**Hand-over note: mobile UV disinfection robot**

I visited a hospital hygiene contractor. Its crews wipe rooms by hand and miss spots. It wants a mobile arm robot that one person pushes into a room and that then carries a UV-C lamp over the surfaces. It plans on 50 a year. Its own workshop repairs everything down to single motors and boards, so a closed, bought-in arm is ruled out.

**Treatment**
- 20 mJ/cm² in the middle of the spot within 30 s, with the lamp 300 mm away.
- Tables and beds 700 to 900 mm high, with spots out to 600 mm ahead of the base.
- Upright surfaces up to 1.9 m.
- The arm carries 5 kg on an ISO 9409-1-50-4-M6 tool face, as they have other tools for it.

**Moving and standing**
- Passes a door 850 mm wide and 2,000 mm high when parked.
- 250 kg at most, on hard, level floors.
- With the arm fully out, it withstands a forward push of 200 N at the top.

**Supply and surroundings**
- One 230 V, 16 A socket; rated 1,900 W.
- Indoor rooms at up to 25 °C.

**People**
- The lamp goes out when anyone comes within 4 m. One operator in goggles and coat may attend a run, but only by a deliberate, continuous action.
- A stop button on the machine and one in the operator's hand.
- Nothing drops when power fails, and nothing that moves may crush a hand.

**Our side**
We build special machines in small series, with our own machining, sheet metal, welding and assembly. The usual subcontractors cover castings, forgings, mouldings, extrusions, printing, springs, rubber, glass, coatings, gears and circuit boards.

# The design

### What the lamp asks of everything else

The dose needs 20 mJ/cm² in 30 s, or 0.7 mW/cm² at 300 mm. A mercury tube would give that from far less power. But it needs a warm-up longer than the dose itself, and it is mercury in glass swinging over beds. LEDs start at once, so the controller can time each spot.

Three modules hold 252 LEDs of 275 nm. They take 140 W and give about 3.5 W. Behind silica windows, and from a lamp face of about 120 mm radius, that makes 3,500 × 0.93 / (π × (30² + 12²)) ≈ 1 mW/cm², or 20 s a spot. Almost all of the 140 W is heat, so each module has a finned sink and two 60 mm fans. The head comes to about 4.5 kg, and its leads take the rest of the 5 kg.

### Reaching 1.9 m and a table with one arm

The arm has six axes: 425 mm from shoulder to elbow, 338.5 to the first wrist axis and 151.5 on to the last one. The lamp's face lies 312.5 beyond that. The lamp's conduit lets the wrist bend only one way, so the lamp hangs on the inner side of the first wrist axis. This costs 151.5 of reach.

- **Fixed height.** With the shoulder at 1,181, a lamp facing a wall gets to 1,181 + 763.5 − 151.5 = 1,793. That is too low.
- **A longer arm.** Another 110 mm would just touch 1.9 m, dead straight. It adds about 11 N m to a shoulder that already carries 118, against a rating of 130.
- **A lift of 300 mm.** It takes the limit to 2,093 and leaves the arm short.

The arm could stand upright on the carriage. Its shoulder would then lie 86 behind the cabinet's front, and the spot would end 526 ahead of it. Bolted to the carriage's front with its base axis level, the shoulder lies 186 ahead of the cabinet, and the spot gets out to about 797.

### A lift that carries an overhung arm

The lift moves about 50 kg, or 490 N. A 400 W servo motor turns a 16 × 5 ball screw: 1.27 N m × 2π / 0.005 × 0.9 ≈ 1,400 N. Such a screw runs back under load, so the motor has a brake.

The stretched arm puts about 220 N m on the guides. Two size 15 rails carry four blocks, 200 apart in height, which makes 220 / 0.2 / 2 ≈ 550 N a block. The spine is a 200 × 50 × 6 steel tube. Its rail bed is milled after the foot is welded on, since welding would pull a finished bed out of true. The blocks' seats and the arm's seat are treated the same way.

The carriage comes down over the column, where a hand could lie. The column's lid carries a pressure-sensitive bumper that gives 15 mm, and the last 120 of travel run at 20 mm/s. I estimate under 4 mm to stop under power and 13 if the drive drops out.

### Joints that can be repaired one by one

The shoulder's worst case is the arm held out level with the lamp slanting outward: 9.81 × (8 × 0.21 + 3.3 × 0.60 + 3.2 × 0.83 + 5.3 × 1.06) ≈ 117 N m from the mass budget. I take 118 with conduit and leads. The base axis also carries the links' sideways offset, 9.81 × (8 × 0.15 + 3.3 × 0.06 + 8.5 × 0.17) ≈ 28 N m, which makes √(118² + 28²) ≈ 121. The first wrist axis sees about 18 N m.

| | Axes 1 to 3 | Axes 4 to 6 |
|---|---|---|
| Motor × ratio × 80% | 1.4 × 120 → 134 N m | 0.35 × 100 → 28 N m |
| Rated / peak | 130 / 190 N m | 28 / 54 N m |
| Brake at the output | 2.5 × 120 = 300 N m | 0.6 × 100 = 60 N m |

A solid-shaft gearmotor would leave the harness outside, to be wound round each joint. I use frameless motors and strain wave reducers with a hollow centre. An output tube of 15 mm bore (10 in the small joints) carries the leads through. Each joint is a module built on the bench and pushed into its link, so two sizes serve all six axes.

The links meet on a spigot and a dowel, under a two-half cone clamp. Two M5 screws at 4 kN press the large faces together with about 43 kN. At a friction of 0.15 and a mean radius of 38 mm they slip at about 240 N m, above the 190 peak.

### What 50 a year means for the shapes

The links are A356, sand-cast round a core. The elbows' rooms turn a corner and the long links' beams are closed boxes, so a cutter can't clear them, and 50 to 100 of a kind don't repay a metal mould. Cast walls are mostly 4.5 mm; only seats, sockets, seams and screw holes are machined. Covers are ABS, routed or printed.

The cabinet is 2 mm steel sheet, laser-cut and folded, on a welded frame of 40 mm square tube; the two flat front walls are 1.5 mm. The carriage's hood and the step covers are aluminium. Motor housings, flanges and the arm's base are turned.

### Keeping it upright and letting it through a door

The cabinet is 600 wide, 875 long and 1,300 high, on four braked swivel casters and two fixed ones between them. It measures about 685 over the handles, and 721 with the brake pedals swung out. Three steel plates in the rear corner weigh 8 kg. With the front wheels swung inward they add about 8.2 × 9.81 × 0.69 / 1.3 ≈ 43 N to the push that tips it.

### Light only when the room is empty

The LED contactor's coil runs in a row through the safety relay, a lamp relay and the sequence controller. Four people-detection cameras, rated for 5 m, look to all sides and hold the lamp relay. Stop buttons sit on the cabinet and the pendant.

Each camera counts people for itself. If the pendant's three-position enabling switch excused one person at every camera, a second one on another side would leave the lamp burning. So while it is held, it bridges only the rear camera's output for one person, and the operator stands behind the cabinet.

With the lift up, the side cameras would look over the roof and see the operator there. Their fields are therefore trimmed by 13° along the cabinet's sides, which the cabinet hides from them anyway with the lift down: atan(90 / 386) ≈ 13°. At 1 m behind the cabinet this leaves the operator 210 + 1,921 × tan 13° ≈ 650 to each side of the middle. Beside the cabinet's rear corners a strip of about 120 stays unseen, which is narrower than a person.

### Leads from roof to lamp

Two conduits arch from the roof to the carriage, and the wide one's bending radius sets the stroke. The lamp leads go on in a long loop under the carriage, up to a ring on the upper arm. A stop on the conduit hangs the loop there, so its weight is off the plugs. The 48 V and the bus run inside the arm from board to board.

### Building and opening it

1. Weld and coat the cabinet, then fit the casters.
2. Build the lift on the bench and lower it through the step.
3. Fit ballast, wired panel and controller, then the doors and the carriage.
4. Build the joint modules, close the arm on the bench and bolt it on from inside the carriage.
5. Close the hood, then fit head, conduits and pendant.

A joint's board is reached under one cap or cover. The lift's motor drops 30 mm into a window in the lift's foot and comes out sideways.

### Check against the brief

- **Dose:** 20 s on the axis by calculation; to be measured.
- **Tables, 600 ahead:** the arm gets to 797 by geometry, but the conduit's loop hangs where the table stands, so this is missed. Before release a sprung retractor on the carriage has to hold the loop above the table's top; its travel and pull are to be worked out and tested, as the base axis has only 9 N m to spare. The model doesn't have it yet.
- **Upright surfaces, 1.9 m:** 2,093 by geometry; the conduit's travel is to be tested.
- **5 kg, ISO face:** the face is met, with four M6 on a 50 mm circle and a 31.5 mm pilot. The load asks 121 of 130 N m at the base by the mass budget, a thin margin; to be tested. A moment 7% higher would use it up, so the arm's pieces have to be summed first, and lightened if over.
- **Door:** met, 721 wide and about 1,630 high when parked, for 850 × 2,000.
- **Mass:** budget 200 kg. A piece-by-piece sum comes nearer 230, of 250 allowed; to be weighed. One person can push that: at a rolling resistance of 0.03 it takes 230 × 9.81 × 0.03 ≈ 68 N.
- **Push of 200 N:** estimated at 250; to be tested.
- **1,900 W:** outputs total 1,000 + 400 + 3 × 59 + 150 ≈ 1,730 W. With losses that is close to the rating, and at 90% efficiency just over it. But the arm's controller limits its 48 V to 15 A lasting, or 720 W, which leaves about 1,450 W before losses; to be measured.
- **25 °C:** windings estimated at 95 °C; to be tested.
- **People within 4 m:** cameras rated 5 m; to be tested among furniture.
- **Attended run:** the operator has to hold the switch, and it excuses one person in front of the rear camera only. A second person on each side, and one close beside the cabinet, are to be tested.
- **Two stop buttons:** met, one on the cabinet's back and one on the pendant.
- **Power failure:** the arm's brakes hold 300 and 60 N m against loads of 121 and 18. The lift's brake has to hold 490 × 0.005 / 2π ≈ 0.4 N m; to be tested.
- **Hands:** lift and arm to be tested. The arm is meant to stop on a touch, by its motors' currents; its force on a trapped hand has to be worked out first.
- **Repair and 50 a year:** boards, brakes and reducers change singly, a motor together with the housing and shaft that it is bonded to; pulling the pressed hubs and rings is to be tried. The hours for 50 a year aren't worked out yet.

The weak spots come from my trade-offs and stay open. The conduit limits the base and wrist axes; which spots that costs must be plotted. Its loop hangs in front of the cabinet and can catch a table's edge until the retractor is in. The LED boards are FR4 with filled vias, which run hotter than metal-core boards; the LEDs' temperature must be calculated, and the boards changed if it is too high. Six casters on a stiff base won't all carry on an uneven floor.

design.py (build123d, millimetres) builds the pieces and their assembly, and ends with product, the parts list, where each made piece names the folder of its shop programs. Its other words: bodies: what moves as one, the first standing still; joins: how the copies of a body hold; joints: a tree, each at 0 in the pose drawn; stops: copies that meet at the end of a range; couples: gears, screws, belts and cables; cables: drawn only; order: each copy with the way it comes from, and how far; show: about six seconds of the product at work; yearly: how many are made in a year; spec: the ratings, loads, sizes and flows of such a product; drives: what moves each axis; tools: tool points with their payload. Part 1 of 5:

FILE: design.py
"""UV disinfection robot: a cabinet on casters, a lift, a six-axis arm and a head of three UV-C LED modules."""
import functools
import math
from collections import defaultdict, namedtuple
from types import SimpleNamespace as Sizes

from build123d import *


# ---------------------------------------------------------------- sizes: cabinet
T, BEND_R, THIN = 2, 2, 1.5  # all folded sheet, its inner radius, and the two flat walls at the front
X_FRONT, X_TALL, X_REAR = -340, -40, 535
X_MIDDLE = (X_FRONT + X_REAR) / 2
HALF = 300  # half the cabinet's width
CORNER = 40  # chamfer of the upright corners
RETURN = 234  # the side panels wrap round to here
Z_BASE, Z_DECK, Z_SEAM, Z_STEP, Z_ROOF = 130, 138, 203, 680, 1300
TUBE, TUBE_WALL, POST_Y, REAR_POST_X, RIVET_NUT = 40, 1.5, 238, 480, (7, 10)  # welded frame
FRONT_POST_X, TALL_POST_X = X_FRONT + T + TUBE / 2, X_TALL + T + TUBE / 2
Opening = namedtuple("Opening", "u0 u1 v0 v1 hinge_side hinges lock")  # across, up; heights of hinges and lock
TALL_DOOR = Opening(24, 471, 232, 1254, -1, (448, 1040), 744)
SMALL_DOOR = Opening(-279, -22, 232, 664, 1, (286, 607), 446)
REAR_DOOR = Opening(-RETURN, RETURN, 345, 1190, -1, (400, 1130), 770)
DOOR_GAP, DOOR_DEPTH, DOOR_SWING, LOCK_INSET, LOCK_HOLE = 2, 15, 110, 46, 19
HINGE, LEAF, HINGE_HOLES = 48, 3, (14, 14)
GRILLE, GRILLE_DEPTH, FAN, FAN_DEPTH, FAN_PITCH, FAN_HOLE = 148, 18, 120, 25, 105, 116
TALL_GRILLES, SMALL_GRILLES = [(141, 1146), (290, 1146), (132, 729), (132, 499)], [(-128, 314)]
SLOT, SLOT_PITCH, FIELD_PITCH, FIELD_TOP = 6, 14.5, 119, 831
DISPLAY, DISPLAY_AT, SWITCH_HOLES = (48, 24), (428, 1192), [(417, 1226), (417, 1211)]
HANDLE_Z, HANDLE_SPAN, HANDLE_BAR, HANDLE_OUT, HANDLE_D = 1018, 470, 380, 57, 30
CASTER_X, CASTER_Y, CASTER_HOLES = 342.5, 255, (80, 60)
WHEEL, WHEEL_WIDTH, TRAIL = 100, 30, 36
STEP_COVER_X, STEP_COVER_HALF, STEP_COVER_HIGH = (-316, -130, -42), 220, 90
COVER_BRACKET, COVER_SCREW_Y, COVER_SCREW_Z = (18, 260, 34), (110, -110), 22  # the front step cover is screwed to this angle
STEP_OPENING = (-293, -67, -143, 143)  # the lift goes in here
COLLAR_BASE, COLLAR_BLOCK, COLLAR_PITCH, COLLAR_SET_Z = (104, 14), (85, 32), 88, 23
ROOF_COLLAR, BOX_COLLAR = (72, -160), (-214, -157)
ARCH_BORES, LOOP_BORES = [(-6, -8, 54.5), (22, 24, 21.5)], [(0, 0, 43)]  # for corrugated conduit NW48, NW17 and NW36
WIDE_CONDUIT, NARROW_CONDUIT, LOOP_CONDUIT, LAMP_LEAD, LAMP_LEAD_PITCH, TIE = 54, 21, 42, 8, 10, 3
MAINS_Z, ISOLATOR_Y, INLET_Y, INLET_PITCH, PENDANT_GLAND_Y, CABINET_STOP = 286, -180, -70, 42, -122, (0, 1225)
RESET_KEY, REAR_SENSOR = (-55, 1225), (60, 1228)
HOLDER, HOLDER_Z, HOLDER_SCREWS = (330, 56, 50), 780, (156, 32)  # the pendant's pocket on the rear door
KEY_NOTCH = (52, 27, 8)  # in the pocket's front wall, round the power key: wide, deep, corner radius
BALLAST, BALLAST_AT, BALLAST_PLATES = (95, 185, 20), (482.5, -122.5), 3  # against tipping, with the lift up and the arm stretched out

# Electrics
PANEL_Y, PANEL, PANEL_POST_X, PANEL_SCREW_Z = -74, (30, 454, 250, 1235), (50, 390), (280, 880, 1210)
PANEL_WINDOW = (210, 340, 20, (185, 690))
SUPPLY, SUPPLY_X = (110, 100, 185), 384
SUPPLY_Z = [FIELD_TOP - 43 - k * FIELD_PITCH for k in range(4)]
DRIVER, DRIVER_AT, FILTER, FILTER_AT = (50, 170, 150), (130, 390), (60, 110, 45), (240, 390)
DIN_Z, DIN_X, DIN_LENGTH, DIN_PITCH = (1130, 950), 255, 360, 335
CONTROLLER, CONTROLLER_AT, CONTROLLER_EARS = (500, 210, 550), (255, 80), (524, 160)
EARTH_POINTS = [(290, 290, 0), (290, 265, 0), (90, 890, 180), (90, 505, 180), (430, 900, 0)]  # lugs on the panel, with their turn: inlet, cabinet, tall, small and rear door
BASE_EARTH, DOOR_EARTHS = (330, -190, 90), {TALL_DOOR: (48, 660, -90), SMALL_DOOR: (-60, 640, 90), REAR_DOOR: (-200, 650, -90)}
CONTROLLER_PLUGS = (120, 170, 220, 270, 320)  # mains, arm, stop circuit, network, pendant

STROKE, LEAD, SCREW_X = 300, 5, -243  # the stroke is what the wide conduit of the arch allows, at 85 bending radius
SPINE, SPINE_FACE, SPINE_WALL, RAIL_BED = (50, 200), -181, 6, (1.5, 290)  # its face is a bed, milled so deep and from this height up
SPINE_BACK = SPINE_FACE - RAIL_BED[0] + SPINE[0]
STAY, STAY_Y, STAY_X = (120, -45, -95), (-45, -15, 15, 45), (-56, -108)  # ties the spine to the step: its width, where its foot and its top end, and their screws
FOOT, FOOT_T = (-290, -70, -140, 140), 8
FOOT_HOLES, FOOT_HOLE, FOOT_WASHER = [(x, y) for x in (-270, -90) for y in (120, -120)], 10, (21, 8.4, 4)  # ISO 273 coarse; DIN 7349
FOOT_WINDOW = (66, 190, 5, (SCREW_X, 0))  # the motor drops 30 into it, off its coupling, and comes out sideways
FOOT_COVER, FOOT_COVER_POINTS = (76, 216, 5, (SCREW_X, 0)), [(SCREW_X, y) for y in (102, -102)]
RAIL_Y, RAIL_Z, RAIL_HOLE_Z, RAIL_WIDE, RAIL_HIGH, RAIL_SEAT = 75, (440, 1040), range(470, 1011, 60), 15, 12.5, 7.2  # low profile rail, size 15
BLOCK, BLOCK_Z, BLOCK_PITCH = (24, 34, 57), (500, 700), 26
STOP_BAR, STOP_SCREW_Y, LID_SCREW_Y, BUFFER = (18, 180, 12), 52, 25, 4  # the controller turns 5 short of each rubber buffer
STOP_Z = (BLOCK_Z[0] - (BLOCK[2] + STOP_BAR[2]) / 2 - BUFFER, BLOCK_Z[1] + STROKE + (BLOCK[2] + STOP_BAR[2]) / 2 + BUFFER)
COLUMN_X, COLUMN_Z = -280, (700, STOP_Z[1] + STOP_BAR[2] / 2)
BUMPER, BUMPER_LEAD = 22, (-262, -85)  # on the column's lid: it switches within 3, and gives 15
SADDLE_PLATE_T, SADDLE_PLATE_Z, SADDLE_PLATE_HALF = 8, (405, 725), (95, 56)  # its thickness at the blocks; half its width there, and between them
BLOCK_SEAT, SADDLE_WINDOW = 2, (64, 190, 15, (0, 580))  # the blocks' seats are milled so deep
MAST, MAST_WALL, MAST_Z, MAST_CAP = (60, 100), 3, (445, 1075), (60, 160, 10)
MAST_HOLES = [(SCREW_X + x, y) for x in (-15, 15) for y in (68, -68)]
NUT_BLOCK, NUT_Z, NUT_PCD, NUT_BLOCK_HOLE_Y = (60, 90, 30), 405, 38, 35
SUPPORT_Z, SUPPORT_HOLES, MOTOR_PCD = (305, 385), [(y, z) for y in (41, -41) for z in (320, 370)], 70
COLUMN_SCREWS = [(-152, 790), (-152, 1010)]
BOX_X, BOX_Z, BOX_HALF, BOX_FLOOR_T, ARM_PLATE_T = (-378, -130), (1085, 1285), 210, 8, 8
ARM_SEAT = (200, 1)  # the arm stands on this band of its plate: wide, and milled so deep
DIAMOND_HEAD, DIAMOND_SHANK = (6, 7), (4, 6)  # locating pin DIN 6321 C: across, long
GUSSET, GUSSET_T, GUSSET_Y = 165, 6, 42
SENSOR, SENSOR_Y, SENSOR_PITCH, SLEEVE = (16, 30, 42), 192, 30, (8, 10)  # the sleeve leads its cable through the wall
FRONT_SENSOR, LENS = (-150, 60), (6, 3)  # on the arm plate, high over any counter; the fisheye's radius and its collar

# ---------------------------------------------------------------- sizes: arm
ARM_Z = 1181
SHOULDER, UPPER_ARM, FOREARM, WRIST, FLANGE = 149, 425, 338.5, 151.5, 132.5  # from axis to axis
POSE = (0, 65, -68, 126, 32, -3)  # axes 1 to 6 as drawn
LIMITS = (360, 360, 165, 360, 360, 360)
GAP, BAND_T, CAST_WALL, CAST_FILLET = 0.5, 1, 4.5, 3
GASKET, GASKET_GAP = 0.5, 0.4  # the flat rubber under covers and caps, as cut and as squeezed
BIG_R, ELBOW_R, WRIST_R = 63, 58, 41
ARM_FOOT, ARM_FOOT_PCD, ARM_DOWEL_PCD = (190, 14), 165, 150
Elbow = namedtuple("Elbow", "radius mouth socket throat cut")  # mouth and socket from where the axes meet; cut: plane of the corner cap
SHOULDER_ELBOW, WRIST_ELBOW = Elbow(BIG_R, 105, 91.5, 14, 38), Elbow(WRIST_R, WRIST - 60 - GAP, 60, 10, 22)
ELBOW_FULLNESS, CAP_WALL, CAP_LAND = 7, 2.5, 0.8
Link = namedtuple("Link", "length radii heights half depth blend flare cover rims side bosses")  # two barrels and the beam between; z = 0 is the cover's seam
UPPER_LINK = Link(UPPER_ARM, (BIG_R, ELBOW_R), (112, 112), 31, 62, 110, 30, 24, (13.5, 13), 7, (54, 50))
FORE_LINK = Link(FOREARM, (ELBOW_R, WRIST_R), (79.5, 98), 28, 42, 110, 14, 22, (13, 10.5), 13, (50, 35.5))  # its barrels set axis 5 170.5 aside of axis 1
COVER_EDGE, COVER_TOP, COVER_SEAT, BOSS, BOSS_ANGLES = 10, 3, 14, (9, 14), (35, 180, 325)
FORE_NOTCH = (50, 18, 8, (FOREARM - 52, 0))  # lets the harness down to the wrist's board
TRIM_RING = (72, 61, 1.5)
SADDLE, SADDLE_AT, STRAP, CONDUIT_RING = (86, 36, 40), 285, (10, 0.8), (70, 46, 24)
BELL_MOUTH = 6  # the conduit's ribs slide over this radius at both ends of the ring
CONDUIT_STOP, END_SLEEVE = (62, 6), (45, 10, 6)  # across and long; the sleeve's skirt and its end wall
TOOL_PCD, TOOL_PILOT, TOOL_FACE, LIGHT_RING = 50, 31.5, 63, (10, 3)  # ISO 9409-1-50-4-M6
TOOL_DOWEL = (-TOOL_PCD / 2, 0)

# The two joint modules. z = 0 is the mouth of the barrel; the output is toward +z.
LARGE = Sizes(name="Large", ratio=120, seat=107, ring_top=-0.5, shoulder=-16.5, race=78, centre=30, mount_pcd=97, mount_m=4, mount_length=20, mount_sunk=4.5, mounts=8, way=86.2, neck=18.5, sleeve=(94, -70),
              body=85, case=86, spline_end=-51.5, pilot=68, cup=63.4, tie_pcd=78, tie_m=4, tie_length=55, bearing="6805", journal=25, bearing_d=37, bearing_w=7, inner_ring=28.8, nest=4,
              bore=19, rotor_seat=27, rotor=41, stator=70, stack=(-82.5, -62.5), turns=4, wall_end=-61.5, case_end=-89.5, plate_end=-94, brake=83, brake_flange=3, brake_end=-108,
              encoder=44, post_pcd=60, posts=(90, 210, 330), board=80, board_hole=18, tube=(18, 1.5), spigot=64, spigot_top=13, flange_pcd=50, flange_m=6, flange_length=18, flanges=8,
              waist=83, rim=89, cone=3, split=6.5, rim_back=11.5, band=15, socket_end=22, clamp_m=5, clamp_length=16, clamp_grip=6, dowel=4, dowel_r=37, lead_r=29, lead_d=6, phase_wire=2.1,
              seal=(32, 4), tube_seal=24, tube_bearing=(17, 23, 4), plug_x=(25, -35, -13), phase_pitch=3.5, can_in=(32.5, -12), can_out=(-19, -11), brake_plug=(17, 12.5), encoder_plug=(24.5, 24))
SMALL = Sizes(name="Small", ratio=100, seat=74, ring_top=-3, shoulder=-15, race=52, centre=20, mount_pcd=67, mount_m=3, mount_length=18, mount_sunk=0, mounts=6, way=60.5, neck=11, sleeve=None,
              body=59, case=59, spline_end=-32, pilot=46, cup=43, tie_pcd=52.5, tie_m=3, tie_length=45, bearing="6803", journal=17, bearing_d=26, bearing_w=5, inner_ring=19.9, nest=0,
              bore=14, rotor_seat=18.5, rotor=27, stator=46, stack=(-56.5, -42.5), turns=3, wall_end=-39, case_end=-62, plate_end=-67.5, brake=45, brake_flange=2.5, brake_end=-79,
              encoder=30, post_pcd=39, posts=(60, 150, 330), board=58, board_hole=12, tube=(13, 1.5), spigot=43, spigot_top=9, flange_pcd=32, flange_m=4, flange_length=14, flanges=6,
              waist=57, rim=61, cone=2, split=4.5, rim_back=7.5, band=10, socket_end=16, clamp_m=3, clamp_length=10, clamp_grip=3, dowel=3, dowel_r=25, lead_r=18.5, lead_d=4, phase_wire=1.4,
              seal=(23, 3), tube_seal=19, tube_bearing=(12, 18, 4), plug_x=(18, -24.5, -11), phase_pitch=3.96, can_in=(22.5, -9), can_out=(-9.5, -8), brake_plug=(10, 6.5), encoder_plug=(16, 18), ring_plug=(-1.5, -11))
POSTS, BOARD_T, LEAD_IN, WAVE_WASHER, TUBE_SEAL, JOINT_DOWEL = 15, 1.6, 0.5, 0.8, 3, 10
SLIP, TIGHT = 0.04, 0.01  # clearance of a pilot, taken off the shaft; interference of a ball bearing's rings
WEDGE, CLAMP_SLIT, CLAMP_ROOM = 20, 2.5, 0.4  # a joint's clamp: the angle of its cone, the gap between its halves, and its room over rim and waist
NEST_BOSS = 43  # the large rotor's bearings lie in bosses that reach into the winding's end turns
LEAD_ANGLE = 300  # the leads of motor, brake and encoders come up here, through a notch in the drive board
PLUG_HIGH = 3  # a plug's middle over its board. All go in from the side; plug_x: the pins of the 48 V sockets at the edge and at the tube, and of the motor's, which face +x

# ---------------------------------------------------------------- sizes: head (z = 0 is the top of the hood, +z toward the wrist) and pendant
HOOD, HOOD_DROP, MODULE_Y = (236, 254, 93), 85, (-83, 0, 83)
ADAPTER, BRIDGE, CHEEK = (84, 21), (156, 270, 5), (8, 62)
BRIDGE_Z = HOOD_DROP - ADAPTER[1] - BRIDGE[2]
CHEEK_HOLES, BRIDGE_HOLE_X = [(x, z) for x in (-66, -46, 46, 66) for z in (-16, -34, -52)], (-66, -48, 48, 66)
HOOD_SLOT, TEST_SOCKET_X, TEST_SOCKET_PITCH = (190, 8, -75), 104, 25  # D-sub, 9 poles (IEC 60807-3)
SINK, SINK_RIB, FIN, FINS, FIN_PITCH = (232, 82, 3), (6, 8), (1.4, 28), 9, 9.5
SINK_Z, RIB_Y, SINK_END_Z = SINK_RIB[1] - HOOD[2], (SINK[1] - SINK_RIB[0]) / 2, 6 - HOOD[2]
LED_BOARD, LED_WAY = (224, 66), (14, 7, 3, (-101, 1.5 * FIN_PITCH))  # the socket on the board's back stands in this slot
FINGER_ROOM = (46, 24, 8, (LED_WAY[3][0] - 6, LED_WAY[3][1]))  # two fins are cut back round that socket
LED_BOARD_HOLES = [(x, s * 2.5 * FIN_PITCH) for x in (-92, 0, 92) for s in (1, -1)]
WINDOW, BEZEL_HOLE_X = (176, 68, 2), (-95, 95)
HEAD_FAN, HEAD_FAN_X, HEAD_FAN_PITCH, PLUG_X, PLUG_THREAD = (60, 15), (-30, 62), 50, -98, 16
GUARD_WIRE, THERMAL_PAD = 1.5, 0.3
PENDANT, PENDANT_R, PENDANT_RIM, PENDANT_SHELLS, PENDANT_SEAT = (310, 225), 35, 13, (20, 28), 12
SCREEN, SCREEN_X, PENDANT_STOP, PENDANT_KEY, BUTTON_HOLE = (205, 150), 15, (-118, 62), (-118, -70), 22.5
ENABLING_SWITCH, ENABLING_BODY = (-70, 0), 24  # in the back, under the fingers that hold it
PENDANT_HOLES = [(x, s * (PENDANT[1] - PENDANT_RIM) / 2) for x in (-105, 105) for s in (1, -1)]

# ---------------------------------------------------------------- holes and common features
PITCH = {2.5: 0.45, 3: 0.5, 4: 0.7, 5: 0.8, 6: 1, 8: 1.25, 12: 1.5}
CORE = {2.5: 2.05, 3: 2.5, 4: 3.3, 5: 4.2, 6: 5, 8: 6.8, 12: 10.5}
CLEAR = {2.5: 2.9, 3: 3.4, 4: 4.5, 5: 5.5, 6: 6.6, 8: 9}
HEAD = {2.5: 4.5, 3: 5.5, 4: 7, 5: 8.5, 6: 10, 8: 13}
CLINCH = {3: (4.2, 6.3, 1.5), 4: (5.4, 7.9, 2), 6: (8.7, 11, 4)}  # self-clinching nuts: hole, body, height
Hole = namedtuple("Hole", "kind at along d depth")  # kind: drill, ream, flat (a counterbore), clinch (for a nut of d), tap (blind), thread (tapped through)
UP, DOWN, LOW = (0, 0, 1), (0, 0, -1), (Align.CENTER, Align.CENTER, Align.MIN)
ADD, CUT = Mode.ADD, Mode.SUBTRACT


def polar(r, angle):
    return r * math.cos(math.radians(angle)), r * math.sin(math.radians(angle))


def circle_of(pcd, count, start=0):
    return [polar(pcd / 2, start + 360 * k / count) for k in range(count)]


def corners_of(a, b, at=(0, 0)):
    return [(at[0] + s * a / 2, at[1] + t * b / 2) for s, t in ((1, 1), (-1, 1), (-1, -1), (1, -1))]


def holes(kind, points, z, along, d, depth):
    return [Hole(kind, (x, y, z), along, d, depth) for x, y in points]


def moved_holes(place, listed):
    return [h._replace(at=tuple((place * Pos(*h.at)).position), along=tuple((place * Pos(*h.along)).position - place.position)) for h in listed]


def bore_of(h):
    return CLINCH[h.d][0] if h.kind == "clinch" else h.d


def cut_holes(listed):
    """Threads are plain at their major diameter; a blind one has four pitches of core hole below it."""
    tools = []
    for h in listed:
        axis = Plane(Vector(h.at) - Vector(h.along) * 0.01, z_dir=h.along)
        tools.append(Solid.make_cylinder(bore_of(h) / 2, h.depth + 0.01, axis))
        if h.kind == "tap":
            tools.append(Solid.make_cylinder(CORE[h.d] / 2, h.depth + 4 * PITCH[h.d], axis))
    add(tools, mode=CUT)


def block(x0, x1, y0, y1, z0, z1, mode=ADD):
    with Locations(((x0 + x1) / 2, (y0 + y1) / 2, (z0 + z1) / 2)):
        Box(abs(x1 - x0), abs(y1 - y0), abs(z1 - z0), mode=mode)


def rounds(d, z0, z1, at=((0, 0),), mode=ADD):
    with Locations(*[(x, y, min(z0, z1)) for x, y in at]):
        Cylinder(d / 2, abs(z1 - z0), align=LOW, mode=mode)


def outline(points, plane=Plane.XY, radius=0):
    with BuildSketch(plane) as sketch:
        Polygon(*points, align=None)
        if radius:
            fillet(sketch.vertices(), radius)
    return sketch.sketch


def turned(profile, mode=ADD, place=Location()):
    """Revolves a profile of (diameter, z) about the z of place."""
    half = Face(Wire.make_polygon([(d / 2, 0, z) for d, z in profile]))
    add(place * Solid.revolve(half, 360, Axis.Z), mode=mode)


def raised(sketch, z0, z1, mode=ADD):
    extrude(Pos(0, 0, z0) * sketch, z1 - z0, dir=UP, mode=mode)


def rounded_rectangle(a, b, radius, at=(0, 0)):
    return outline(corners_of(a, b, at), radius=radius)


def slots(listed, width=SLOT):
    """Level slots, each (from, to, height)."""
    with BuildSketch() as sketch:
        for u0, u1, v in listed:
            with Locations(((u0 + u1) / 2, v)):
                SlotOverall(u1 - u0, width)
    return sketch.sketch


def strip(path, plane=Plane.XY):
    """The section of folded sheet: the metal lies left of the path, and every corner is a bend."""
    points = [Vector(*p) for p in path]
    ways = [(b - a).normalized() for a, b in zip(points, points[1:])]
    lefts = [Vector(-w.Y, w.X) for w in ways]
    shifts = [lefts[0], *((a + b) / (1 + a.dot(b)) for a, b in zip(lefts, lefts[1:])), lefts[-1]]
    inner = [p + s * T for p, s in zip(points, shifts)]
    with BuildSketch(plane) as sketch:
        Polygon(*[(p.X, p.Y) for p in points + inner[::-1]], align=None)
        for k in range(1, len(points) - 1):
            radii = (BEND_R + T, BEND_R) if ways[k - 1].cross(ways[k]).Z > 0 else (BEND_R, BEND_R + T)
            for p, radius in zip((points[k], inner[k]), radii):
                fillet(sketch.vertices().sort_by_distance(p)[0], radius)
    return sketch.sketch


def tray(x0, x1, y0, y1, depth, open_end=False):
    """Sheet with its outer face at z = 0 and walls folded down. The walls along x close the corners; open_end leaves out the wall at x1."""
    bend = BEND_R + T
    xa, xb = x0 + bend, x1 - bend * (not open_end)
    across = [(y1, -depth), (y1, 0), (y0, 0), (y0, -depth)]
    extrude(strip(across, Plane.YZ.offset(xa)), xb - xa, dir=(1, 0, 0))
    along = [(x1, 0)] if open_end else [(x1, -depth), (x1, 0)]
    extrude(strip([*along, (x0, 0), (x0, -depth)], Plane.XZ.offset(-y0 - bend)), y1 - y0 - 2 * bend, dir=(0, 1, 0))
    if depth > DOOR_DEPTH:
        for y in (y0, y1 - T):
            block(x0, x1, y, y + T, -depth, -bend - 1)
        for x in (x0, x1 - T)[:2 - open_end]:
            block(x, x + T, y0 + T + 0.15, y1 - T - 0.15, -depth, -bend - 1)


def box_section(a, b, wall):
    with BuildSketch() as sketch:
        RectangleRounded(a, b, 2 * wall)
        RectangleRounded(a - 2 * wall, b - 2 * wall, wall, mode=CUT)
    return sketch.sketch


def frame(origin, x_dir, z_dir):
    return Location(Plane(origin, x_dir, z_dir))


FLIP = Rot(180, 0, 0)
SIDE = frame((0, -HALF, 0), (1, 0, 0), (0, -1, 0))  # on these faces x runs across, y is the height and z points out
REAR = frame((X_REAR, 0, 0), (0, 1, 0), (1, 0, 0))
PANEL_FACE = frame((0, PANEL_Y, 0), (1, 0, 0), (0, -1, 0))
SPINE_FRONT = frame((SPINE_FACE, 0, 0), (0, -1, 0), (-1, 0, 0))
CARRIAGE_FRONT = frame((BOX_X[0], 0, ARM_Z), (0, -1, 0), (-1, 0, 0))
HANDLES = {s: [frame((x + k * CORNER / 2, s * (HALF - CORNER / 2), HANDLE_Z), (-s, -k, 0), (-k, s, 0)) for x, k in ((X_TALL, 1), (X_REAR, -1))] for s in (-1, 1)}
CASTERS = [(X_MIDDLE + k * CASTER_X, s * CASTER_Y) for s in (-1, 1) for k in (-1, 0, 1)]


# ---------------------------------------------------------------- cabinet
def plan(front, inset=0):
    """The cabinet's outline from above, with its four chamfers."""
    x0, x1, y, c = front + inset, X_REAR - inset, HALF - inset, CORNER - inset * (2 - math.sqrt(2))
    return [(x0, c - y), (x0 + c, -y), (x1 - c, -y), (x1, c - y), (x1, y - c), (x1 - c, y), (x0 + c, y), (x0, y - c)]


def hinge_axis(door):
    return (door.u0 if door.hinge_side < 0 else door.u1) - door.hinge_side * DOOR_GAP / 2


def lock_at(door):
    return (door.u1 if door.hinge_side < 0 else door.u0) + door.hinge_side * LOCK_INSET, door.lock


def hinge_holes(door, side):
    """side 1: in the jamb; -1: in the door."""
    points = [(hinge_axis(door) + side * door.hinge_side * HINGE_HOLES[0], v + s * HINGE_HOLES[1]) for v in door.hinges for s in (1, -1)]
    return holes("clinch", points, 0, DOWN, 4, T)


def handle_holes(side):
    return [h for at in HANDLES[side] for h in moved_holes(at, holes("clinch", [(0, HANDLE_SPAN / 2), (0, -HANDLE_SPAN / 2)], 0, DOWN, 6, T))]


def sensor_holes(at, kind, thick):
    return holes(kind, [(at[0], at[1] + s * SENSOR_PITCH / 2) for s in (1, -1)], 0, DOWN, 3, thick)


EAR_SCREWS, EAR_PINS = corners_of(*CONTROLLER_EARS, CONTROLLER_AT)[::3], corners_of(*CONTROLLER_EARS, CONTROLLER_AT)[1:3]  # the controller's far ears drop over pins
BALLAST_POINTS = [(BALLAST_AT[0] - 20, BALLAST_AT[1] + s * 60) for s in (1, -1)]
BALLAST_HOLES = holes("drill", BALLAST_POINTS, BALLAST[2], DOWN, CLEAR[8], BALLAST[2])
BASE_HOLES = (holes("thread", [p for at in CASTERS for p in corners_of(*CASTER_HOLES, at)] + FOOT_HOLES + BALLAST_POINTS, Z_DECK - Z_BASE, DOWN, 8, Z_DECK - Z_BASE)
              + holes("thread", EAR_SCREWS, Z_DECK - Z_BASE, DOWN, 6, Z_DECK - Z_BASE) + holes("ream", EAR_PINS, Z_DECK - Z_BASE, DOWN, 6, Z_DECK - Z_BASE))
DOOR_SIDE_HOLES = moved_holes(SIDE, hinge_holes(TALL_DOOR, 1) + hinge_holes(SMALL_DOOR, 1)) + moved_holes(REAR, hinge_holes(REAR_DOOR, 1))


def make_base_plate():
    with BuildPart() as part:
        raised(outline(plan(X_FRONT, T), radius=BEND_R), 0, Z_DECK - Z_BASE)
        raised(rounded_rectangle(CONTROLLER[0] - 40, CONTROLLER[1] - 30, 20, CONTROLLER_AT), 0, Z_DECK - Z_BASE, CUT)  # the controller covers it, and draws its air here
        raised(rounded_rectangle(190, 190, 20, (sum(FOOT[:2]) / 2, 0)), 0, Z_DECK - Z_BASE, CUT)  # under the lift's foot and its motor
        cut_holes(BASE_HOLES)
    return part.part


def make_ballast():
    with BuildPart() as part:
        raised(rounded_rectangle(*BALLAST[:2], 5, BALLAST_AT), 0, BALLAST[2])
        cut_holes(BALLAST_HOLES)
    return part.part


def make_plinth():
    with BuildPart() as part:
        raised(strip([(X_FRONT, 0), *plan(X_FRONT)[:4], (X_REAR, 0)]), 0, Z_SEAM - Z_BASE)
    return part.part


def side_blank():
    """The door side's L-shaped sheet, with the chamfers and returns folded on it. A slit frees the upper front chamfer from the step."""
    with BuildPart() as part:
        rear = [*plan(X_FRONT)[2:4], (X_REAR, -RETURN)]
        raised(strip([(X_FRONT, -RETURN), *plan(X_FRONT)[:2], *rear]), Z_SEAM, Z_STEP - T)
        raised(strip([(X_TALL + CORNER + 2 * T, -HALF), *rear]), Z_STEP - T, Z_STEP)
        raised(strip([(X_TALL, -RETURN), *plan(X_TALL)[:2], *rear]), Z_STEP, Z_ROOF - T)
    return part.part


def make_door_side():
    with BuildPart() as part:
        add(side_blank())
        for door in (TALL_DOOR, SMALL_DOOR):
            extrude(SIDE * outline([(door.u0, door.v0), (door.u1, door.v0), (door.u1, door.v1), (door.u0, door.v1)], radius=1), -T, mode=CUT)
        cut_holes(DOOR_SIDE_HOLES + handle_holes(-1))
    return part.part


def make_far_side():
    with BuildPart() as part:
        add(side_blank().mirror(Plane.XZ))
        vents = slots([(u, u + 60, v - k * SLOT_PITCH) for u in (110, 180, 250, 320) for v in (620, 1190) for k in range(7)])
        extrude(Pos(0, 2 * HALF, 0) * SIDE * vents, T, mode=CUT)
        cut_holes(handle_holes(1))
    return part.part


def wall(v0, v1, thick=T):
    block(-RETURN, RETURN, v0, v1, -thick, 0)


HEADER_HOLES = sensor_holes(REAR_SENSOR, "clinch", T)


def make_front_wall():
    with BuildPart() as part:
        wall(Z_SEAM, Z_STEP - T, THIN)
    return part.part


def make_tall_wall():
    with BuildPart() as part:
        wall(Z_STEP, Z_ROOF - T, THIN)
    return part.part


def make_rear_header():
    with BuildPart() as part:
        wall(REAR_DOOR.v1, Z_ROOF - T)
        rounds(BUTTON_HOLE, -T, 0, [CABINET_STOP, RESET_KEY], CUT)
        rounds(SLEEVE[0], -T, 0, [REAR_SENSOR], CUT)
        cut_holes(HEADER_HOLES)
    return part.part


MAINS_HOLES = holes("clinch", [(ISOLATOR_Y, MAINS_Z + v) for v in (31, -31)] + [(INLET_Y + u, MAINS_Z) for u in (INLET_PITCH / 2, -INLET_PITCH / 2)], 0, DOWN, 3, T)


def make_mains_wall():
    with BuildPart() as part:
        wall(Z_SEAM, REAR_DOOR.v0)
        raised(rounded_rectangle(50, 50, 2, (ISOLATOR_Y, MAINS_Z)), -T, 0, CUT)
        raised(rounded_rectangle(33, 25, 2, (INLET_Y, MAINS_Z)), -T, 0, CUT)  # IEC 60320 C20
        rounds(12.2, -T, 0, [(PENDANT_GLAND_Y, MAINS_Z)], CUT)
        cut_holes(MAINS_HOLES)
    return part.part


def collar_ways(at, bores, z0, z1):
    for x, y, d in bores:
        rounds(d, z0, z1, [(at[0] + x, at[1] + y)], CUT)
    rounds(CLEAR[4], z0, z1, corners_of(COLLAR_PITCH, COLLAR_PITCH, at), CUT)


def make_roof():
    with BuildPart() as part:
        raised(outline(plan(X_TALL), radius=BEND_R + T), -T, 0)
        collar_ways(ROOF_COLLAR, ARCH_BORES, -T, 0)
    return part.part


STEP_HOLES = holes("clinch", [(STAY_X[0], y) for y in STAY_Y], 0, DOWN, 6, T)


def make_step():
    with BuildPart() as part:
        ear, notch = X_TALL + CORNER + T, POST_Y + TUBE / 2 + 1
        near = [*plan(X_FRONT)[:2], (ear, -HALF), (ear, -notch), (X_TALL + T, -notch)]
        raised(outline(near + [(x, -y) for x, y in near[::-1]], radius=1), -T, 0)
        x0, x1, y0, y1 = STEP_OPENING
        raised(rounded_rectangle(x1 - x0, y1 - y0, 3, ((x0 + x1) / 2, 0)), -T, 0, CUT)
        cut_holes(STEP_HOLES)
    return part.part


# Lengths of the frame's square tubes
TALL_POST, SHORT_POST = Z_ROOF - T - Z_DECK, Z_STEP - T - Z_DECK
CROSS_RAIL, ROOF_RAIL, STEP_RAIL = 2 * POST_Y - TUBE, REAR_POST_X - TALL_POST_X - TUBE, TALL_POST_X - FRONT_POST_X - TUBE
PANEL_POST_HOLES = [Hole("drill", (0, -TUBE / 2, z - Z_DECK), (0, 1, 0), RIVET_NUT[0], TUBE_WALL) for z in PANEL_SCREW_Z]


def make_tube(length):
    with BuildPart() as part:
        raised(box_section(TUBE, TUBE, TUBE_WALL), 0, length)
    return part.part


def make_panel_post():
    with BuildPart() as part:
        raised(box_section(TUBE, TUBE, TUBE_WALL), 0, TALL_POST)
        cut_holes(PANEL_POST_HOLES)
    return part.part


def door_blank(door, vents, grilles=()):
    tray(door.u0 + DOOR_GAP, door.u1 - DOOR_GAP, door.v0 + DOOR_GAP, door.v1 - DOOR_GAP, DOOR_DEPTH)
    raised(slots(vents), -T, 0, CUT)
    rounds(LOCK_HOLE + 0.2, -T, 0, [lock_at(door)], CUT)
    for at in grilles:
        rounds(FAN_HOLE, -T, 0, [at], CUT)
        rounds(CLEAR[4], -T, 0, corners_of(FAN_PITCH, FAN_PITCH, at), CUT)
    cut_holes(hinge_holes(door, -1))


def make_tall_door():
    vents = []
    for field in range(4):
        long_rows, short_rows = (5, 7) if field else (7, 4)
        for u0, u1, rows in ((340, 377, long_rows), (387, 406, short_rows), (411, 430, short_rows)):
            vents += [(u0, u1, FIELD_TOP - field * FIELD_PITCH - k * SLOT_PITCH) for k in range(rows)]
    with BuildPart() as part:
        door_blank(TALL_DOOR, vents, TALL_GRILLES)
        raised(rounded_rectangle(DISPLAY[0] - 3, DISPLAY[1] - 2, 1, DISPLAY_AT), -T, 0, CUT)  # IEC 61554, 45 x 22
        rounds(CLEAR[3], -T, 0, SWITCH_HOLES, CUT)
    return part.part


def make_small_door():
    middle, top = (SMALL_DOOR.u0 + SMALL_DOOR.u1) / 2, 563
    vents = [(*sorted((middle + s * near, middle + s * far)), top - k * SLOT_PITCH) for near, far, rows in ((9.5, 47.5, 9), (58, 76.5, 3)) for s in (1, -1) for k in range(rows)]
    with BuildPart() as part:
        door_blank(SMALL_DOOR, vents, SMALL_GRILLES)
    return part.part


HOLDER_POINTS = [(s * HOLDER_SCREWS[0], HOLDER_Z + HOLDER_SCREWS[1]) for s in (1, -1)]
HOLDER_HOLES = [Hole("clinch", (u, -HOLDER[1] / 2, HOLDER_Z - v), (0, 1, 0), 4, T) for u, v in HOLDER_POINTS]


def make_pendant_holder():
    """Drawn upside down; the pendant stands in it on its long edge, with its power key free in the notch."""
    wide, deep, radius = KEY_NOTCH
    with BuildPart() as part:
        tray(-HOLDER[0] / 2, HOLDER[0] / 2, -HOLDER[1] / 2, HOLDER[1] / 2, HOLDER[2])
        extrude(outline(corners_of(wide, 2 * deep, (PENDANT_KEY[0], -HOLDER[2])), Plane.XZ, radius), HOLDER[1], dir=(0, 1, 0), mode=CUT)
        cut_holes(HOLDER_HOLES)
    return part.part


def make_rear_door():
    with BuildPart() as part:
        door_blank(REAR_DOOR, [(u, u + 60, 1100 - k * SLOT_PITCH) for u in (-135, -65, 5, 75) for k in range(7)])
        rounds(CLEAR[4], -T, 0, HOLDER_POINTS, CUT)
    return part.part


def make_door_stop():
    """The door's rim shuts on the front of its lip, and the lock's tongue turns in behind it."""
    with BuildPart() as part:
        extrude(strip([(-14, -DOOR_DEPTH - T), (4, -DOOR_DEPTH - T), (4, -2 * T), (16, -2 * T)], Plane.XZ), 30, both=True)
    return part.part


BRACKET_HOLES = [Hole("clinch", (0, y, COVER_SCREW_Z), (1, 0, 0), 4, T) for y in COVER_SCREW_Y]
STAY_TOP_HOLES = holes("clinch", [(STAY_X[1], y) for y in STAY_Y[::3]], Z_STEP + STEP_COVER_HIGH - T, DOWN, 4, T)


def make_cover_bracket():
    with BuildPart() as part:
        extrude(strip([(0, COVER_BRACKET[2]), (0, 0), (COVER_BRACKET[0], 0)], Plane.XZ), COVER_BRACKET[1] / 2, both=True)
        cut_holes(BRACKET_HOLES)
    return part.part


def make_front_step_cover():
    x0, x1 = STEP_COVER_X[0], STEP_COVER_X[1] - 1
    with BuildPart() as part:
        tray(x0, x1, -STEP_COVER_HALF, STEP_COVER_HALF, STEP_COVER_HIGH, True)
        raised(rounded_rectangle(2 * (x1 - COLUMN_X + 1), SPINE[1] + 2 * T + 6, 4, (x1, 0)), -T, 0, CUT)
        cut_holes([Hole("drill", (x0, y, COVER_SCREW_Z - STEP_COVER_HIGH), (1, 0, 0), CLEAR[4], T) for y in COVER_SCREW_Y])
    return part.part


def make_rear_step_cover():
    x0, x1 = STEP_COVER_X[1] + 1, STEP_COVER_X[2]
    y, z = STEP_COVER_HALF, -STEP_COVER_HIGH
    with BuildPart() as part:
        extrude(strip([(y, z), (y, 0), (-y, 0), (-y, z)], Plane.YZ.offset(x0)), x1 - x0, dir=(1, 0, 0))
        rounds(CLEAR[4], -T, 0, [h.at[:2] for h in STAY_TOP_HOLES], CUT)
    return part.part


COLLAR_HOLES = holes("tap", corners_of(COLLAR_PITCH, COLLAR_PITCH), 0, UP, 4, 9.5)


def collar_set_holes(bores):
    """For a set screw into each conduit's groove"""
    return [Hole("thread", (COLLAR_BLOCK[0] / 2, y, COLLAR_SET_Z), (-1, 0, 0), 5, COLLAR_BLOCK[0] / 2 - x - d / 2 + 0.5) for x, y, d in bores]


def make_collar(bores):
    with BuildPart() as part:
        for size, high in (COLLAR_BASE, COLLAR_BLOCK):
            raised(rounded_rectangle(size, size, 3), 0, high)
        for x, y, d in bores:
            rounds(d, 0, COLLAR_BLOCK[1], [(x, y)], CUT)
        cut_holes(COLLAR_HOLES + collar_set_holes(bores))
    return part.part


def ear_points(size, at, upright):
    u, v = (0, size[1] / 2 + 7) if upright else (size[0] / 2 + 7, 0)
    return [(at[0] + u, at[1] + v), (at[0] - u, at[1] - v)]


PANEL_UNITS = [(SUPPLY, (SUPPLY_X, z), False) for z in SUPPLY_Z] + [(DRIVER, DRIVER_AT, True), (FILTER, FILTER_AT, True)]
DIN_HOLES = [(DIN_X + s * DIN_PITCH / 2, z) for z in DIN_Z for s in (1, -1)]
PANEL_HOLES = holes("clinch", [p for unit in PANEL_UNITS for p in ear_points(*unit)] + DIN_HOLES + [p[:2] for p in EARTH_POINTS], 0, DOWN, 4, T)


def make_electrical_panel():
    with BuildPart() as part:
        u0, u1, v0, v1 = PANEL
        raised(outline([(u0, v0), (u1, v0), (u1, v1), (u0, v1)], radius=5), -T, 0)
        rounds(CLEAR[5], -T, 0, [(u, v) for u in PANEL_POST_X for v in PANEL_SCREW_Z], CUT)
        raised(rounded_rectangle(*PANEL_WINDOW), -T, 0, CUT)
        cut_holes(PANEL_HOLES)
    return part.part


# ---------------------------------------------------------------- lift and carriage
SPINE_X, BED_WALL = SPINE_BACK - SPINE[0] / 2, SPINE_WALL - RAIL_BED[0]
RAIL_HOLES = [(s * RAIL_Y, z) for s in (1, -1) for z in RAIL_HOLE_Z]
STOP_HOLES = [(s * STOP_SCREW_Y, z) for z in STOP_Z for s in (1, -1)]
BLOCK_HOLES = [p for s in (1, -1) for z in BLOCK_Z for p in corners_of(BLOCK_PITCH, BLOCK_PITCH, (s * RAIL_Y, z))]
NUT_BLOCK_POINTS = [(s * NUT_BLOCK_HOLE_Y, NUT_Z + NUT_BLOCK[2] / 2) for s in (1, -1)]
STAY_HOLES = [Hole("thread", (SPINE_BACK, y, Z_STEP + STEP_COVER_HIGH / 2), (-1, 0, 0), 5, SPINE_WALL) for y in STAY_Y]
COLUMN_HOLES = [Hole("thread", (x, s * SPINE[1] / 2, z), (0, -s, 0), 4, SPINE_WALL) for x, z in COLUMN_SCREWS for s in (1, -1)]
BED_HOLES = moved_holes(SPINE_FRONT, holes("thread", RAIL_HOLES, 0, DOWN, 4, BED_WALL) + holes("thread", STOP_HOLES + SUPPORT_HOLES, 0, DOWN, 5, BED_WALL))
FIXTURE_POINTS = [(0, 220), (0, 980)]  # screws through the back wall hold it on the mill; they go in through the front one
FIXTURE_HOLES = moved_holes(SPINE_FRONT, holes("drill", FIXTURE_POINTS, RAIL_BED[0], DOWN, 14, SPINE_WALL) + holes("drill", FIXTURE_POINTS, SPINE_FACE - SPINE_BACK, UP, CLEAR[6], SPINE_WALL))


def rail_bed():
    """One rail lies against the bed's edge; the other has 1 of room, and is set true to the first. It runs out at the top."""
    edge, top = RAIL_Y + RAIL_WIDE / 2, COLUMN_Z[1] + 20
    return SPINE_FRONT * outline([(-edge - 1, RAIL_BED[1]), (edge, RAIL_BED[1]), (edge, top), (-edge - 1, top)], radius=11)


def make_spine():
    """The bed for the rails and the screw's support is milled after the foot is welded on, and masked for the coat."""
    with BuildPart() as part:
        raised(Pos(SPINE_X, 0) * box_section(*SPINE, SPINE_WALL), Z_DECK + FOOT_T, COLUMN_Z[1])
        extrude(rail_bed(), RAIL_BED[0], dir=(-1, 0, 0), mode=CUT)
        cut_holes(BED_HOLES + COLUMN_HOLES + STAY_HOLES + FIXTURE_HOLES)
    return part.part


def make_spine_stay():
    """Goes in with the lift, and is screwed down on the step from above. Its top carries the rear step cover."""
    top = Z_STEP + STEP_COVER_HIGH - T
    with BuildPart() as part:
        extrude(strip([(STAY[2], top), (SPINE_BACK, top), (SPINE_BACK, Z_STEP), (STAY[1], Z_STEP)], Plane.XZ), STAY[0] / 2, both=True)
        rounds(CLEAR[6] + 0.4, Z_STEP, Z_STEP + T, [h.at[:2] for h in STEP_HOLES], CUT)
        cut_holes([Hole("drill", h.at, (1, 0, 0), CLEAR[6], T) for h in STAY_HOLES] + STAY_TOP_HOLES)
    return part.part


FOOT_COVER_HOLES = holes("thread", FOOT_COVER_POINTS, FOOT_T, DOWN, 4, FOOT_T)


def make_lift_foot():
    with BuildPart() as part:
        x0, x1, y0, y1 = FOOT
        raised(outline([(x0, y0), (x1, y0), (x1, y1), (x0, y1)], radius=8), 0, FOOT_T)
        raised(rounded_rectangle(*FOOT_WINDOW), 0, FOOT_T, CUT)
        rounds(FOOT_HOLE, 0, FOOT_T, FOOT_HOLES, CUT)
        cut_holes(FOOT_COVER_HOLES)
    return part.part


def make_foot_cover():
    """Shuts the foot's window against dust from the floor, and slides out from under the motor."""
    with BuildPart() as part:
        raised(rounded_rectangle(*FOOT_COVER), 0, T)
        rounds(CLEAR[4], 0, T, FOOT_COVER_POINTS, CUT)
    return part.part


def make_column_cover():
    y, back = SPINE[1] / 2 + T, SPINE_BACK
    with BuildPart() as part:
        raised(strip([(back, y), (COLUMN_X, y), (COLUMN_X, -y), (back, -y)]), *COLUMN_Z)
        cut_holes([Hole("drill", (x, s * y, z), (0, -s, 0), CLEAR[4], T) for x, z in COLUMN_SCREWS for s in (1, -1)])
    return part.part


LID_POINTS = [(SPINE_FACE - STOP_BAR[0] / 2, s * LID_SCREW_Y) for s in (1, -1)]


def lid_outline():
    y, notch, half = SPINE[1] / 2 + T, SCREW_X + MAST[0] / 2 + 3, MAST[1] / 2 + 3
    near = [(notch, -half), (COLUMN_X, -half), (COLUMN_X, -y), (SPINE_BACK, -y)]
    return outline(near + [(u, -v) for u, v in near[::-1]], radius=BEND_R + T)


def make_column_lid():
    """Keeps fingers out of the column when the carriage is up; it stands 3 off the mast."""
    with BuildPart() as part:
        raised(lid_outline(), 0, T)
        rounds(CLEAR[4], 0, T, LID_POINTS, CUT)
        rounds(SLEEVE[0], 0, T, [BUMPER_LEAD], CUT)
    return part.part


def make_safety_bumper():
    """Covers the lid. Whatever the carriage or the mast's cap presses on it stops the way down, and the lift backs off."""
    with BuildPart() as part:
        raised(lid_outline(), 0, BUMPER)
        fillet(part.faces().sort_by(Axis.Z)[-1].edges(), 3)
        rounds(9, 0, BUMPER, LID_POINTS, CUT)
        rounds(SLEEVE[0] - 0.2, -T - 2, 0, [BUMPER_LEAD])
    return part.part


STOP_BAR_HOLES = holes("drill", [(STOP_SCREW_Y, 0), (-STOP_SCREW_Y, 0)], STOP_BAR[0], DOWN, CLEAR[5], STOP_BAR[0])
LID_HOLES = [Hole("thread", (s * LID_SCREW_Y, STOP_BAR[2] / 2, STOP_BAR[0] / 2), (0, -1, 0), 4, STOP_BAR[2]) for s in (1, -1)]


def stop_outline():
    """Across the spine and off its face: it bridges both rails, and so meets the whole end of each block."""
    half = [(RAIL_Y - RAIL_WIDE / 2 - 1, 0), (RAIL_Y - RAIL_WIDE / 2 - 1, RAIL_HIGH + 0.5), (STOP_BAR[1] / 2, RAIL_HIGH + 0.5), (STOP_BAR[1] / 2, STOP_BAR[0])]
    return outline(half + [(-u, w) for u, w in half[::-1]], Plane.XZ, 0.8)


def make_stop_bar():
    with BuildPart() as part:
        extrude(stop_outline(), STOP_BAR[2] / 2, both=True)
        cut_holes(STOP_BAR_HOLES + LID_HOLES)
    return part.part


def make_stop_buffer():
    with BuildPart() as part:
        extrude(stop_outline(), BUFFER / 2, both=True)
    return part.part


SLIDE_PLATE_HOLES = holes("drill", BLOCK_HOLES, SADDLE_PLATE_T, DOWN, CLEAR[4], SADDLE_PLATE_T) + holes("thread", NUT_BLOCK_POINTS, SADDLE_PLATE_T, DOWN, 8, SADDLE_PLATE_T + BLOCK_SEAT)
SLIDE_FIXTURE_POINTS = [(0, 470), (0, 705)]  # two M8 bolts through plate and mast hold the weldment on the mill
SEAT_EDGES = (RAIL_Y - BLOCK[1] / 2, 1 - RAIL_Y + BLOCK[1] / 2)


def make_slide_plate(seats=True):
    """The seats of the four blocks, with the shoulder that one pair lies against, are milled after the mast is welded on."""
    (low, top), (wide, narrow), pad = SADDLE_PLATE_Z, SADDLE_PLATE_HALF, SADDLE_PLATE_Z[1] - BLOCK_Z[1]
    half = [(narrow, low), (narrow, BLOCK_Z[0] - pad), (wide, BLOCK_Z[0] - pad), (wide, BLOCK_Z[0] + pad), (narrow, BLOCK_Z[0] + pad), (narrow, BLOCK_Z[1] - pad), (wide, BLOCK_Z[1] - pad), (wide, top)]
    with BuildPart() as part:
        raised(outline(half + [(-u, v) for u, v in half[::-1]], radius=5), -BLOCK_SEAT, SADDLE_PLATE_T)
        raised(rounded_rectangle(*SADDLE_WINDOW), -BLOCK_SEAT, SADDLE_PLATE_T, CUT)
        rounds(CLEAR[8], -BLOCK_SEAT, SADDLE_PLATE_T, SLIDE_FIXTURE_POINTS, CUT)
        if seats:
            for edge in SEAT_EDGES:
                block(edge, math.copysign(wide, edge), low, top, -BLOCK_SEAT, 0, CUT)
            cut_holes(SLIDE_PLATE_HOLES)
    return part.part


MAST_FIXTURE_HOLES = [Hole("drill", (s * MAST[0] / 2, y, z - MAST_Z[0]), (-s, 0, 0), CLEAR[8] + 2, MAST_WALL) for y, z in SLIDE_FIXTURE_POINTS for s in (1, -1)]

def make_mast():
    with BuildPart() as part:
        raised(box_section(*MAST, MAST_WALL), 0, MAST_Z[1] - MAST_Z[0])
        cut_holes(MAST_FIXTURE_HOLES)
    return part.part


MAST_CAP_HOLES = holes("thread", [(x - SCREW_X, y) for x, y in MAST_HOLES], MAST_CAP[2], DOWN, 8, MAST_CAP[2])


def make_mast_cap():
    with BuildPart() as part:
        raised(rounded_rectangle(*MAST_CAP[:2], 5), 0, MAST_CAP[2])
        cut_holes(MAST_CAP_HOLES)
    return part.part


NUT_HOLES = holes("tap", circle_of(NUT_PCD, 4, 45), 0, UP, 5, 12)
NUT_BODY, NUT_BLOCK_SUNK = 28, 9
NUT_BLOCK_CROSS_HOLES = [Hole(kind, (-NUT_BLOCK[0] / 2, y, z - NUT_Z), (1, 0, 0), d, depth)
                         for kind, d, depth in (("flat", HEAD[8] + 1, NUT_BLOCK_SUNK), ("drill", CLEAR[8], NUT_BLOCK[0])) for y, z in NUT_BLOCK_POINTS]


def make_nut_block():
    with BuildPart() as part:
        Box(*NUT_BLOCK, align=LOW)
        rounds(NUT_BODY + 0.5, 0, NUT_BLOCK[2], mode=CUT)
        cut_holes(NUT_HOLES + NUT_BLOCK_CROSS_HOLES)
    return part.part


BOX_INNER = BOX_HALF - T - 0.5
BOX_FLOOR_HOLES = [Hole("tap", (BOX_X[1] - T, y, BOX_FLOOR_T / 2), (-1, 0, 0), 4, 8) for y in (-150, 150)]
ARM_PLATE_TOP = BOX_Z[1] - T - ARM_Z
ROUND_PIN_AT, DIAMOND_PIN_AT = circle_of(ARM_DOWEL_PCD, 2)
ARM_SEAT_HOLES = [h for kind, points, d in (("drill", circle_of(ARM_FOOT_PCD, 4, 45), CLEAR[8]), ("ream", [ROUND_PIN_AT], 5.98), ("ream", [DIAMOND_PIN_AT], DIAMOND_SHANK[0] - 0.02))
                  for h in holes(kind, points, -ARM_SEAT[1], DOWN, d, ARM_PLATE_T - ARM_SEAT[1])]
SIDE_SENSORS = [(SENSOR_Y, 0), (-SENSOR_Y, 0)]
ARM_PLATE_HOLES = ([h for at in (*SIDE_SENSORS, FRONT_SENSOR) for h in sensor_holes(at, "thread", ARM_PLATE_T) + holes("drill", [at], 0, DOWN, SLEEVE[0], ARM_PLATE_T)]
                   + [Hole("tap", (u, ARM_PLATE_TOP, -ARM_PLATE_T / 2), (0, -1, 0), 4, 8) for u in (-150, 150)])


def make_carriage_floor():
    """Its front edge stands back behind the arm's seat."""
    with BuildPart() as part:
        block(BOX_X[0] + ARM_SEAT[1] + 0.5, BOX_X[1] - T, -BOX_INNER, BOX_INNER, 0, BOX_FLOOR_T)
        collar_ways(BOX_COLLAR, LOOP_BORES, 0, BOX_FLOOR_T)
        rounds(CLEAR[8], 0, BOX_FLOOR_T, MAST_HOLES, CUT)
        cut_holes(BOX_FLOOR_HOLES)
    return part.part


def make_arm_plate(seat=True):
    """The arm's seat is milled, and its bolt and dowel holes are drilled and reamed, after floor and gussets are welded on; it is masked for the coat."""
    with BuildPart() as part:
        low, c = BOX_Z[0] + BOX_FLOOR_T - ARM_Z, BEND_R
        raised(outline([(-BOX_INNER, low), (BOX_INNER, low), (BOX_INNER, ARM_PLATE_TOP - c), (BOX_INNER - c, ARM_PLATE_TOP), (c - BOX_INNER, ARM_PLATE_TOP), (-BOX_INNER, ARM_PLATE_TOP - c)]), -ARM_PLATE_T, 0)
        rounds(LARGE.spigot, -ARM_PLATE_T, 0, mode=CUT)
        cut_holes(ARM_PLATE_HOLES)
        if seat:
            block(-ARM_SEAT[0] / 2, ARM_SEAT[0] / 2, low, ARM_PLATE_TOP, -ARM_SEAT[1], 0, CUT)
            cut_holes(ARM_SEAT_HOLES)
    return part.part


def make_gusset():
    with BuildPart() as part:
        raised(outline([(10, 0), (GUSSET, 0), (GUSSET, 12), (12, GUSSET), (0, GUSSET), (0, 10)]), -GUSSET_T / 2, GUSSET_T / 2)
        rounds(60, -GUSSET_T / 2, GUSSET_T / 2, [(52, 52)], CUT)
    return part.part


HOOD_TOP_POINTS = [(-BOX_X[0] - ARM_PLATE_T / 2, h.at[0]) for h in ARM_PLATE_HOLES if h.kind == "tap"]
HOOD_TOP_HOLES = holes("drill", corners_of(COLLAR_PITCH, COLLAR_PITCH, (-BOX_COLLAR[0], -BOX_COLLAR[1])) + HOOD_TOP_POINTS, 0, DOWN, CLEAR[4], T)


def make_carriage_hood():
    """Drawn with its open end, which the arm plate fills, toward +x."""
    high = BOX_Z[1] - BOX_Z[0]
    with BuildPart() as part:
        tray(-BOX_X[1], -BOX_X[0], -BOX_HALF, BOX_HALF, high, True)
        collar_ways((-BOX_COLLAR[0], -BOX_COLLAR[1]), [(-x, -y, d) for x, y, d in ARCH_BORES], -T, 0)
        rounds(CLEAR[4], -T, 0, HOOD_TOP_POINTS, CUT)
        cut_holes([Hole("drill", (-BOX_X[1], h.at[1], BOX_FLOOR_T / 2 - high), (1, 0, 0), CLEAR[4], T) for h in BOX_FLOOR_HOLES])
    return part.part


# ---------------------------------------------------------------- arm: what every link has at a joint, in the module's frame
def mount_grip(m):
    return m.ring_top - m.mount_sunk - m.shoulder


def mount_holes(m):
    return holes("tap", circle_of(m.mount_pcd, m.mounts, 180 / m.mounts), m.shoulder, DOWN, m.mount_m, m.mount_length - mount_grip(m) + 1.5)


def way_end(m):
    return m.sleeve[1] if m.sleeve else m.shoulder - m.neck


def heat_sleeve(m):
    """Cast on behind the neck of a large seat. The motor's housing lies in it with 0.1 of thermal paste, and sheds its heat into the link at 0.15 K/W."""
    (d, end), top = m.sleeve, m.shoulder - m.neck
    with BuildPart() as part:
        rounds(d, end, top)
        rounds(d + 2 * CAST_FILLET, top, top + 1)
        fillet([e for e in part.edges().filter_by(GeomType.CIRCLE) if abs(2 * e.radius - d) < 1e-3], CAST_FILLET - 0.5)
    return part.part


def seat(m, place):
    """The bore that takes a module, with its shoulder, its tapped holes, and the neck and sleeve, which are bored in the same setting."""
    end = way_end(m) - 1
    turned([(0, 0), (m.seat + 2 * LEAD_IN, 0), (m.seat, -LEAD_IN), (m.seat, m.shoulder), (m.way + 2 * LEAD_IN, m.shoulder), (m.way, m.shoulder - LEAD_IN), (m.way, end), (0, end)], CUT, place)
    cut_holes(moved_holes(place, mount_holes(m)))


def socket_holes(m):
    return holes("ream", [(m.dowel_r, 0)], m.split, UP, m.dowel + 0.03, m.ring_top + 1 + JOINT_DOWEL - m.split + 1)


def socket_profile(m, groove=True):
    """From the bore for the output flange's spigot, over the face that lies on the flange, to the rim and the groove that the clamp hooks into."""
    behind = [(m.rim, m.rim_back), (m.waist, m.rim_back), (m.waist, m.band)] if groove else [(m.rim, m.band)]
    return [(m.spigot, m.split + LEAD_IN), (m.spigot + 2 * LEAD_IN, m.split), (m.rim, m.split), *behind]


def socket(m, radius, place):
    end, past = m.socket_end + 1, 2 * radius + 10
    turned([(0, 0), (0, end), (m.spigot, end), *socket_profile(m), (past, m.band), (past, 0)], CUT, place)
    cut_holes(moved_holes(place, socket_holes(m)))


def on_cone(m, d):
    """A point of the cone on the back of the output flange's rim."""
    return d, m.cone + (d - m.waist) / 2 * math.tan(math.radians(WEDGE))


def clamp_groove(m):
    bore, floor = m.waist + 2 * CLAMP_ROOM, m.rim + 2 * CLAMP_ROOM
    return [(bore, m.rim_back), (floor, m.rim_back), on_cone(m, floor), on_cone(m, bore)]


def clamp_profile(m, radius, groove=True):
    bore, d, top = m.waist + 2 * CLAMP_ROOM, 2 * (radius - BAND_T), m.band - GAP
    return [(bore, GAP), (d, GAP), (d, top), (bore, top), *clamp_groove(m) * groove]


def clamp_holes(m, radius):
    """In the middle of the wall: one end is tapped, the other has the seat of the screw into the second half."""
    x, y, z, seat_y = (m.rim / 2 + radius - BAND_T + 0.5) / 2, CLAMP_SLIT / 2, m.band / 2, CLAMP_SLIT / 2 + m.clamp_grip
    return [Hole("tap", (x, y, z), (0, 1, 0), m.clamp_m, m.clamp_length - m.clamp_grip - CLAMP_SLIT + 1.5), Hole("drill", (-x, y, z), (0, 1, 0), CLEAR[m.clamp_m], m.clamp_grip),
            Hole("flat", (-x, 0.7 * radius, z), (0, -1, 0), HEAD[m.clamp_m] + 0.5, 0.7 * radius - seat_y)]


def make_clamp(m, radius):
    """One of the two halves under a joint's band. Its cone and its flat flank draw the rims of output flange and link together."""
    listed = clamp_holes(m, radius)
    (x, y, z), wide, deep = listed[-1].at, listed[-1].d, listed[-1].depth
    with BuildPart() as part:
        turned(clamp_profile(m, radius))
        split(bisect_by=Plane.ZX.offset(CLAMP_SLIT / 2), keep=Keep.TOP)
        cut_holes(listed)
        block(-radius, x, y - deep, y, z - wide / 2, z + wide / 2, CUT)  # opens the counterbore to the outside
    return part.part


BASE_HIGH = SHOULDER - SHOULDER_ELBOW.mouth - GAP
BASE_SOCKET = Pos(0, 0, BASE_HIGH + GAP) * FLIP
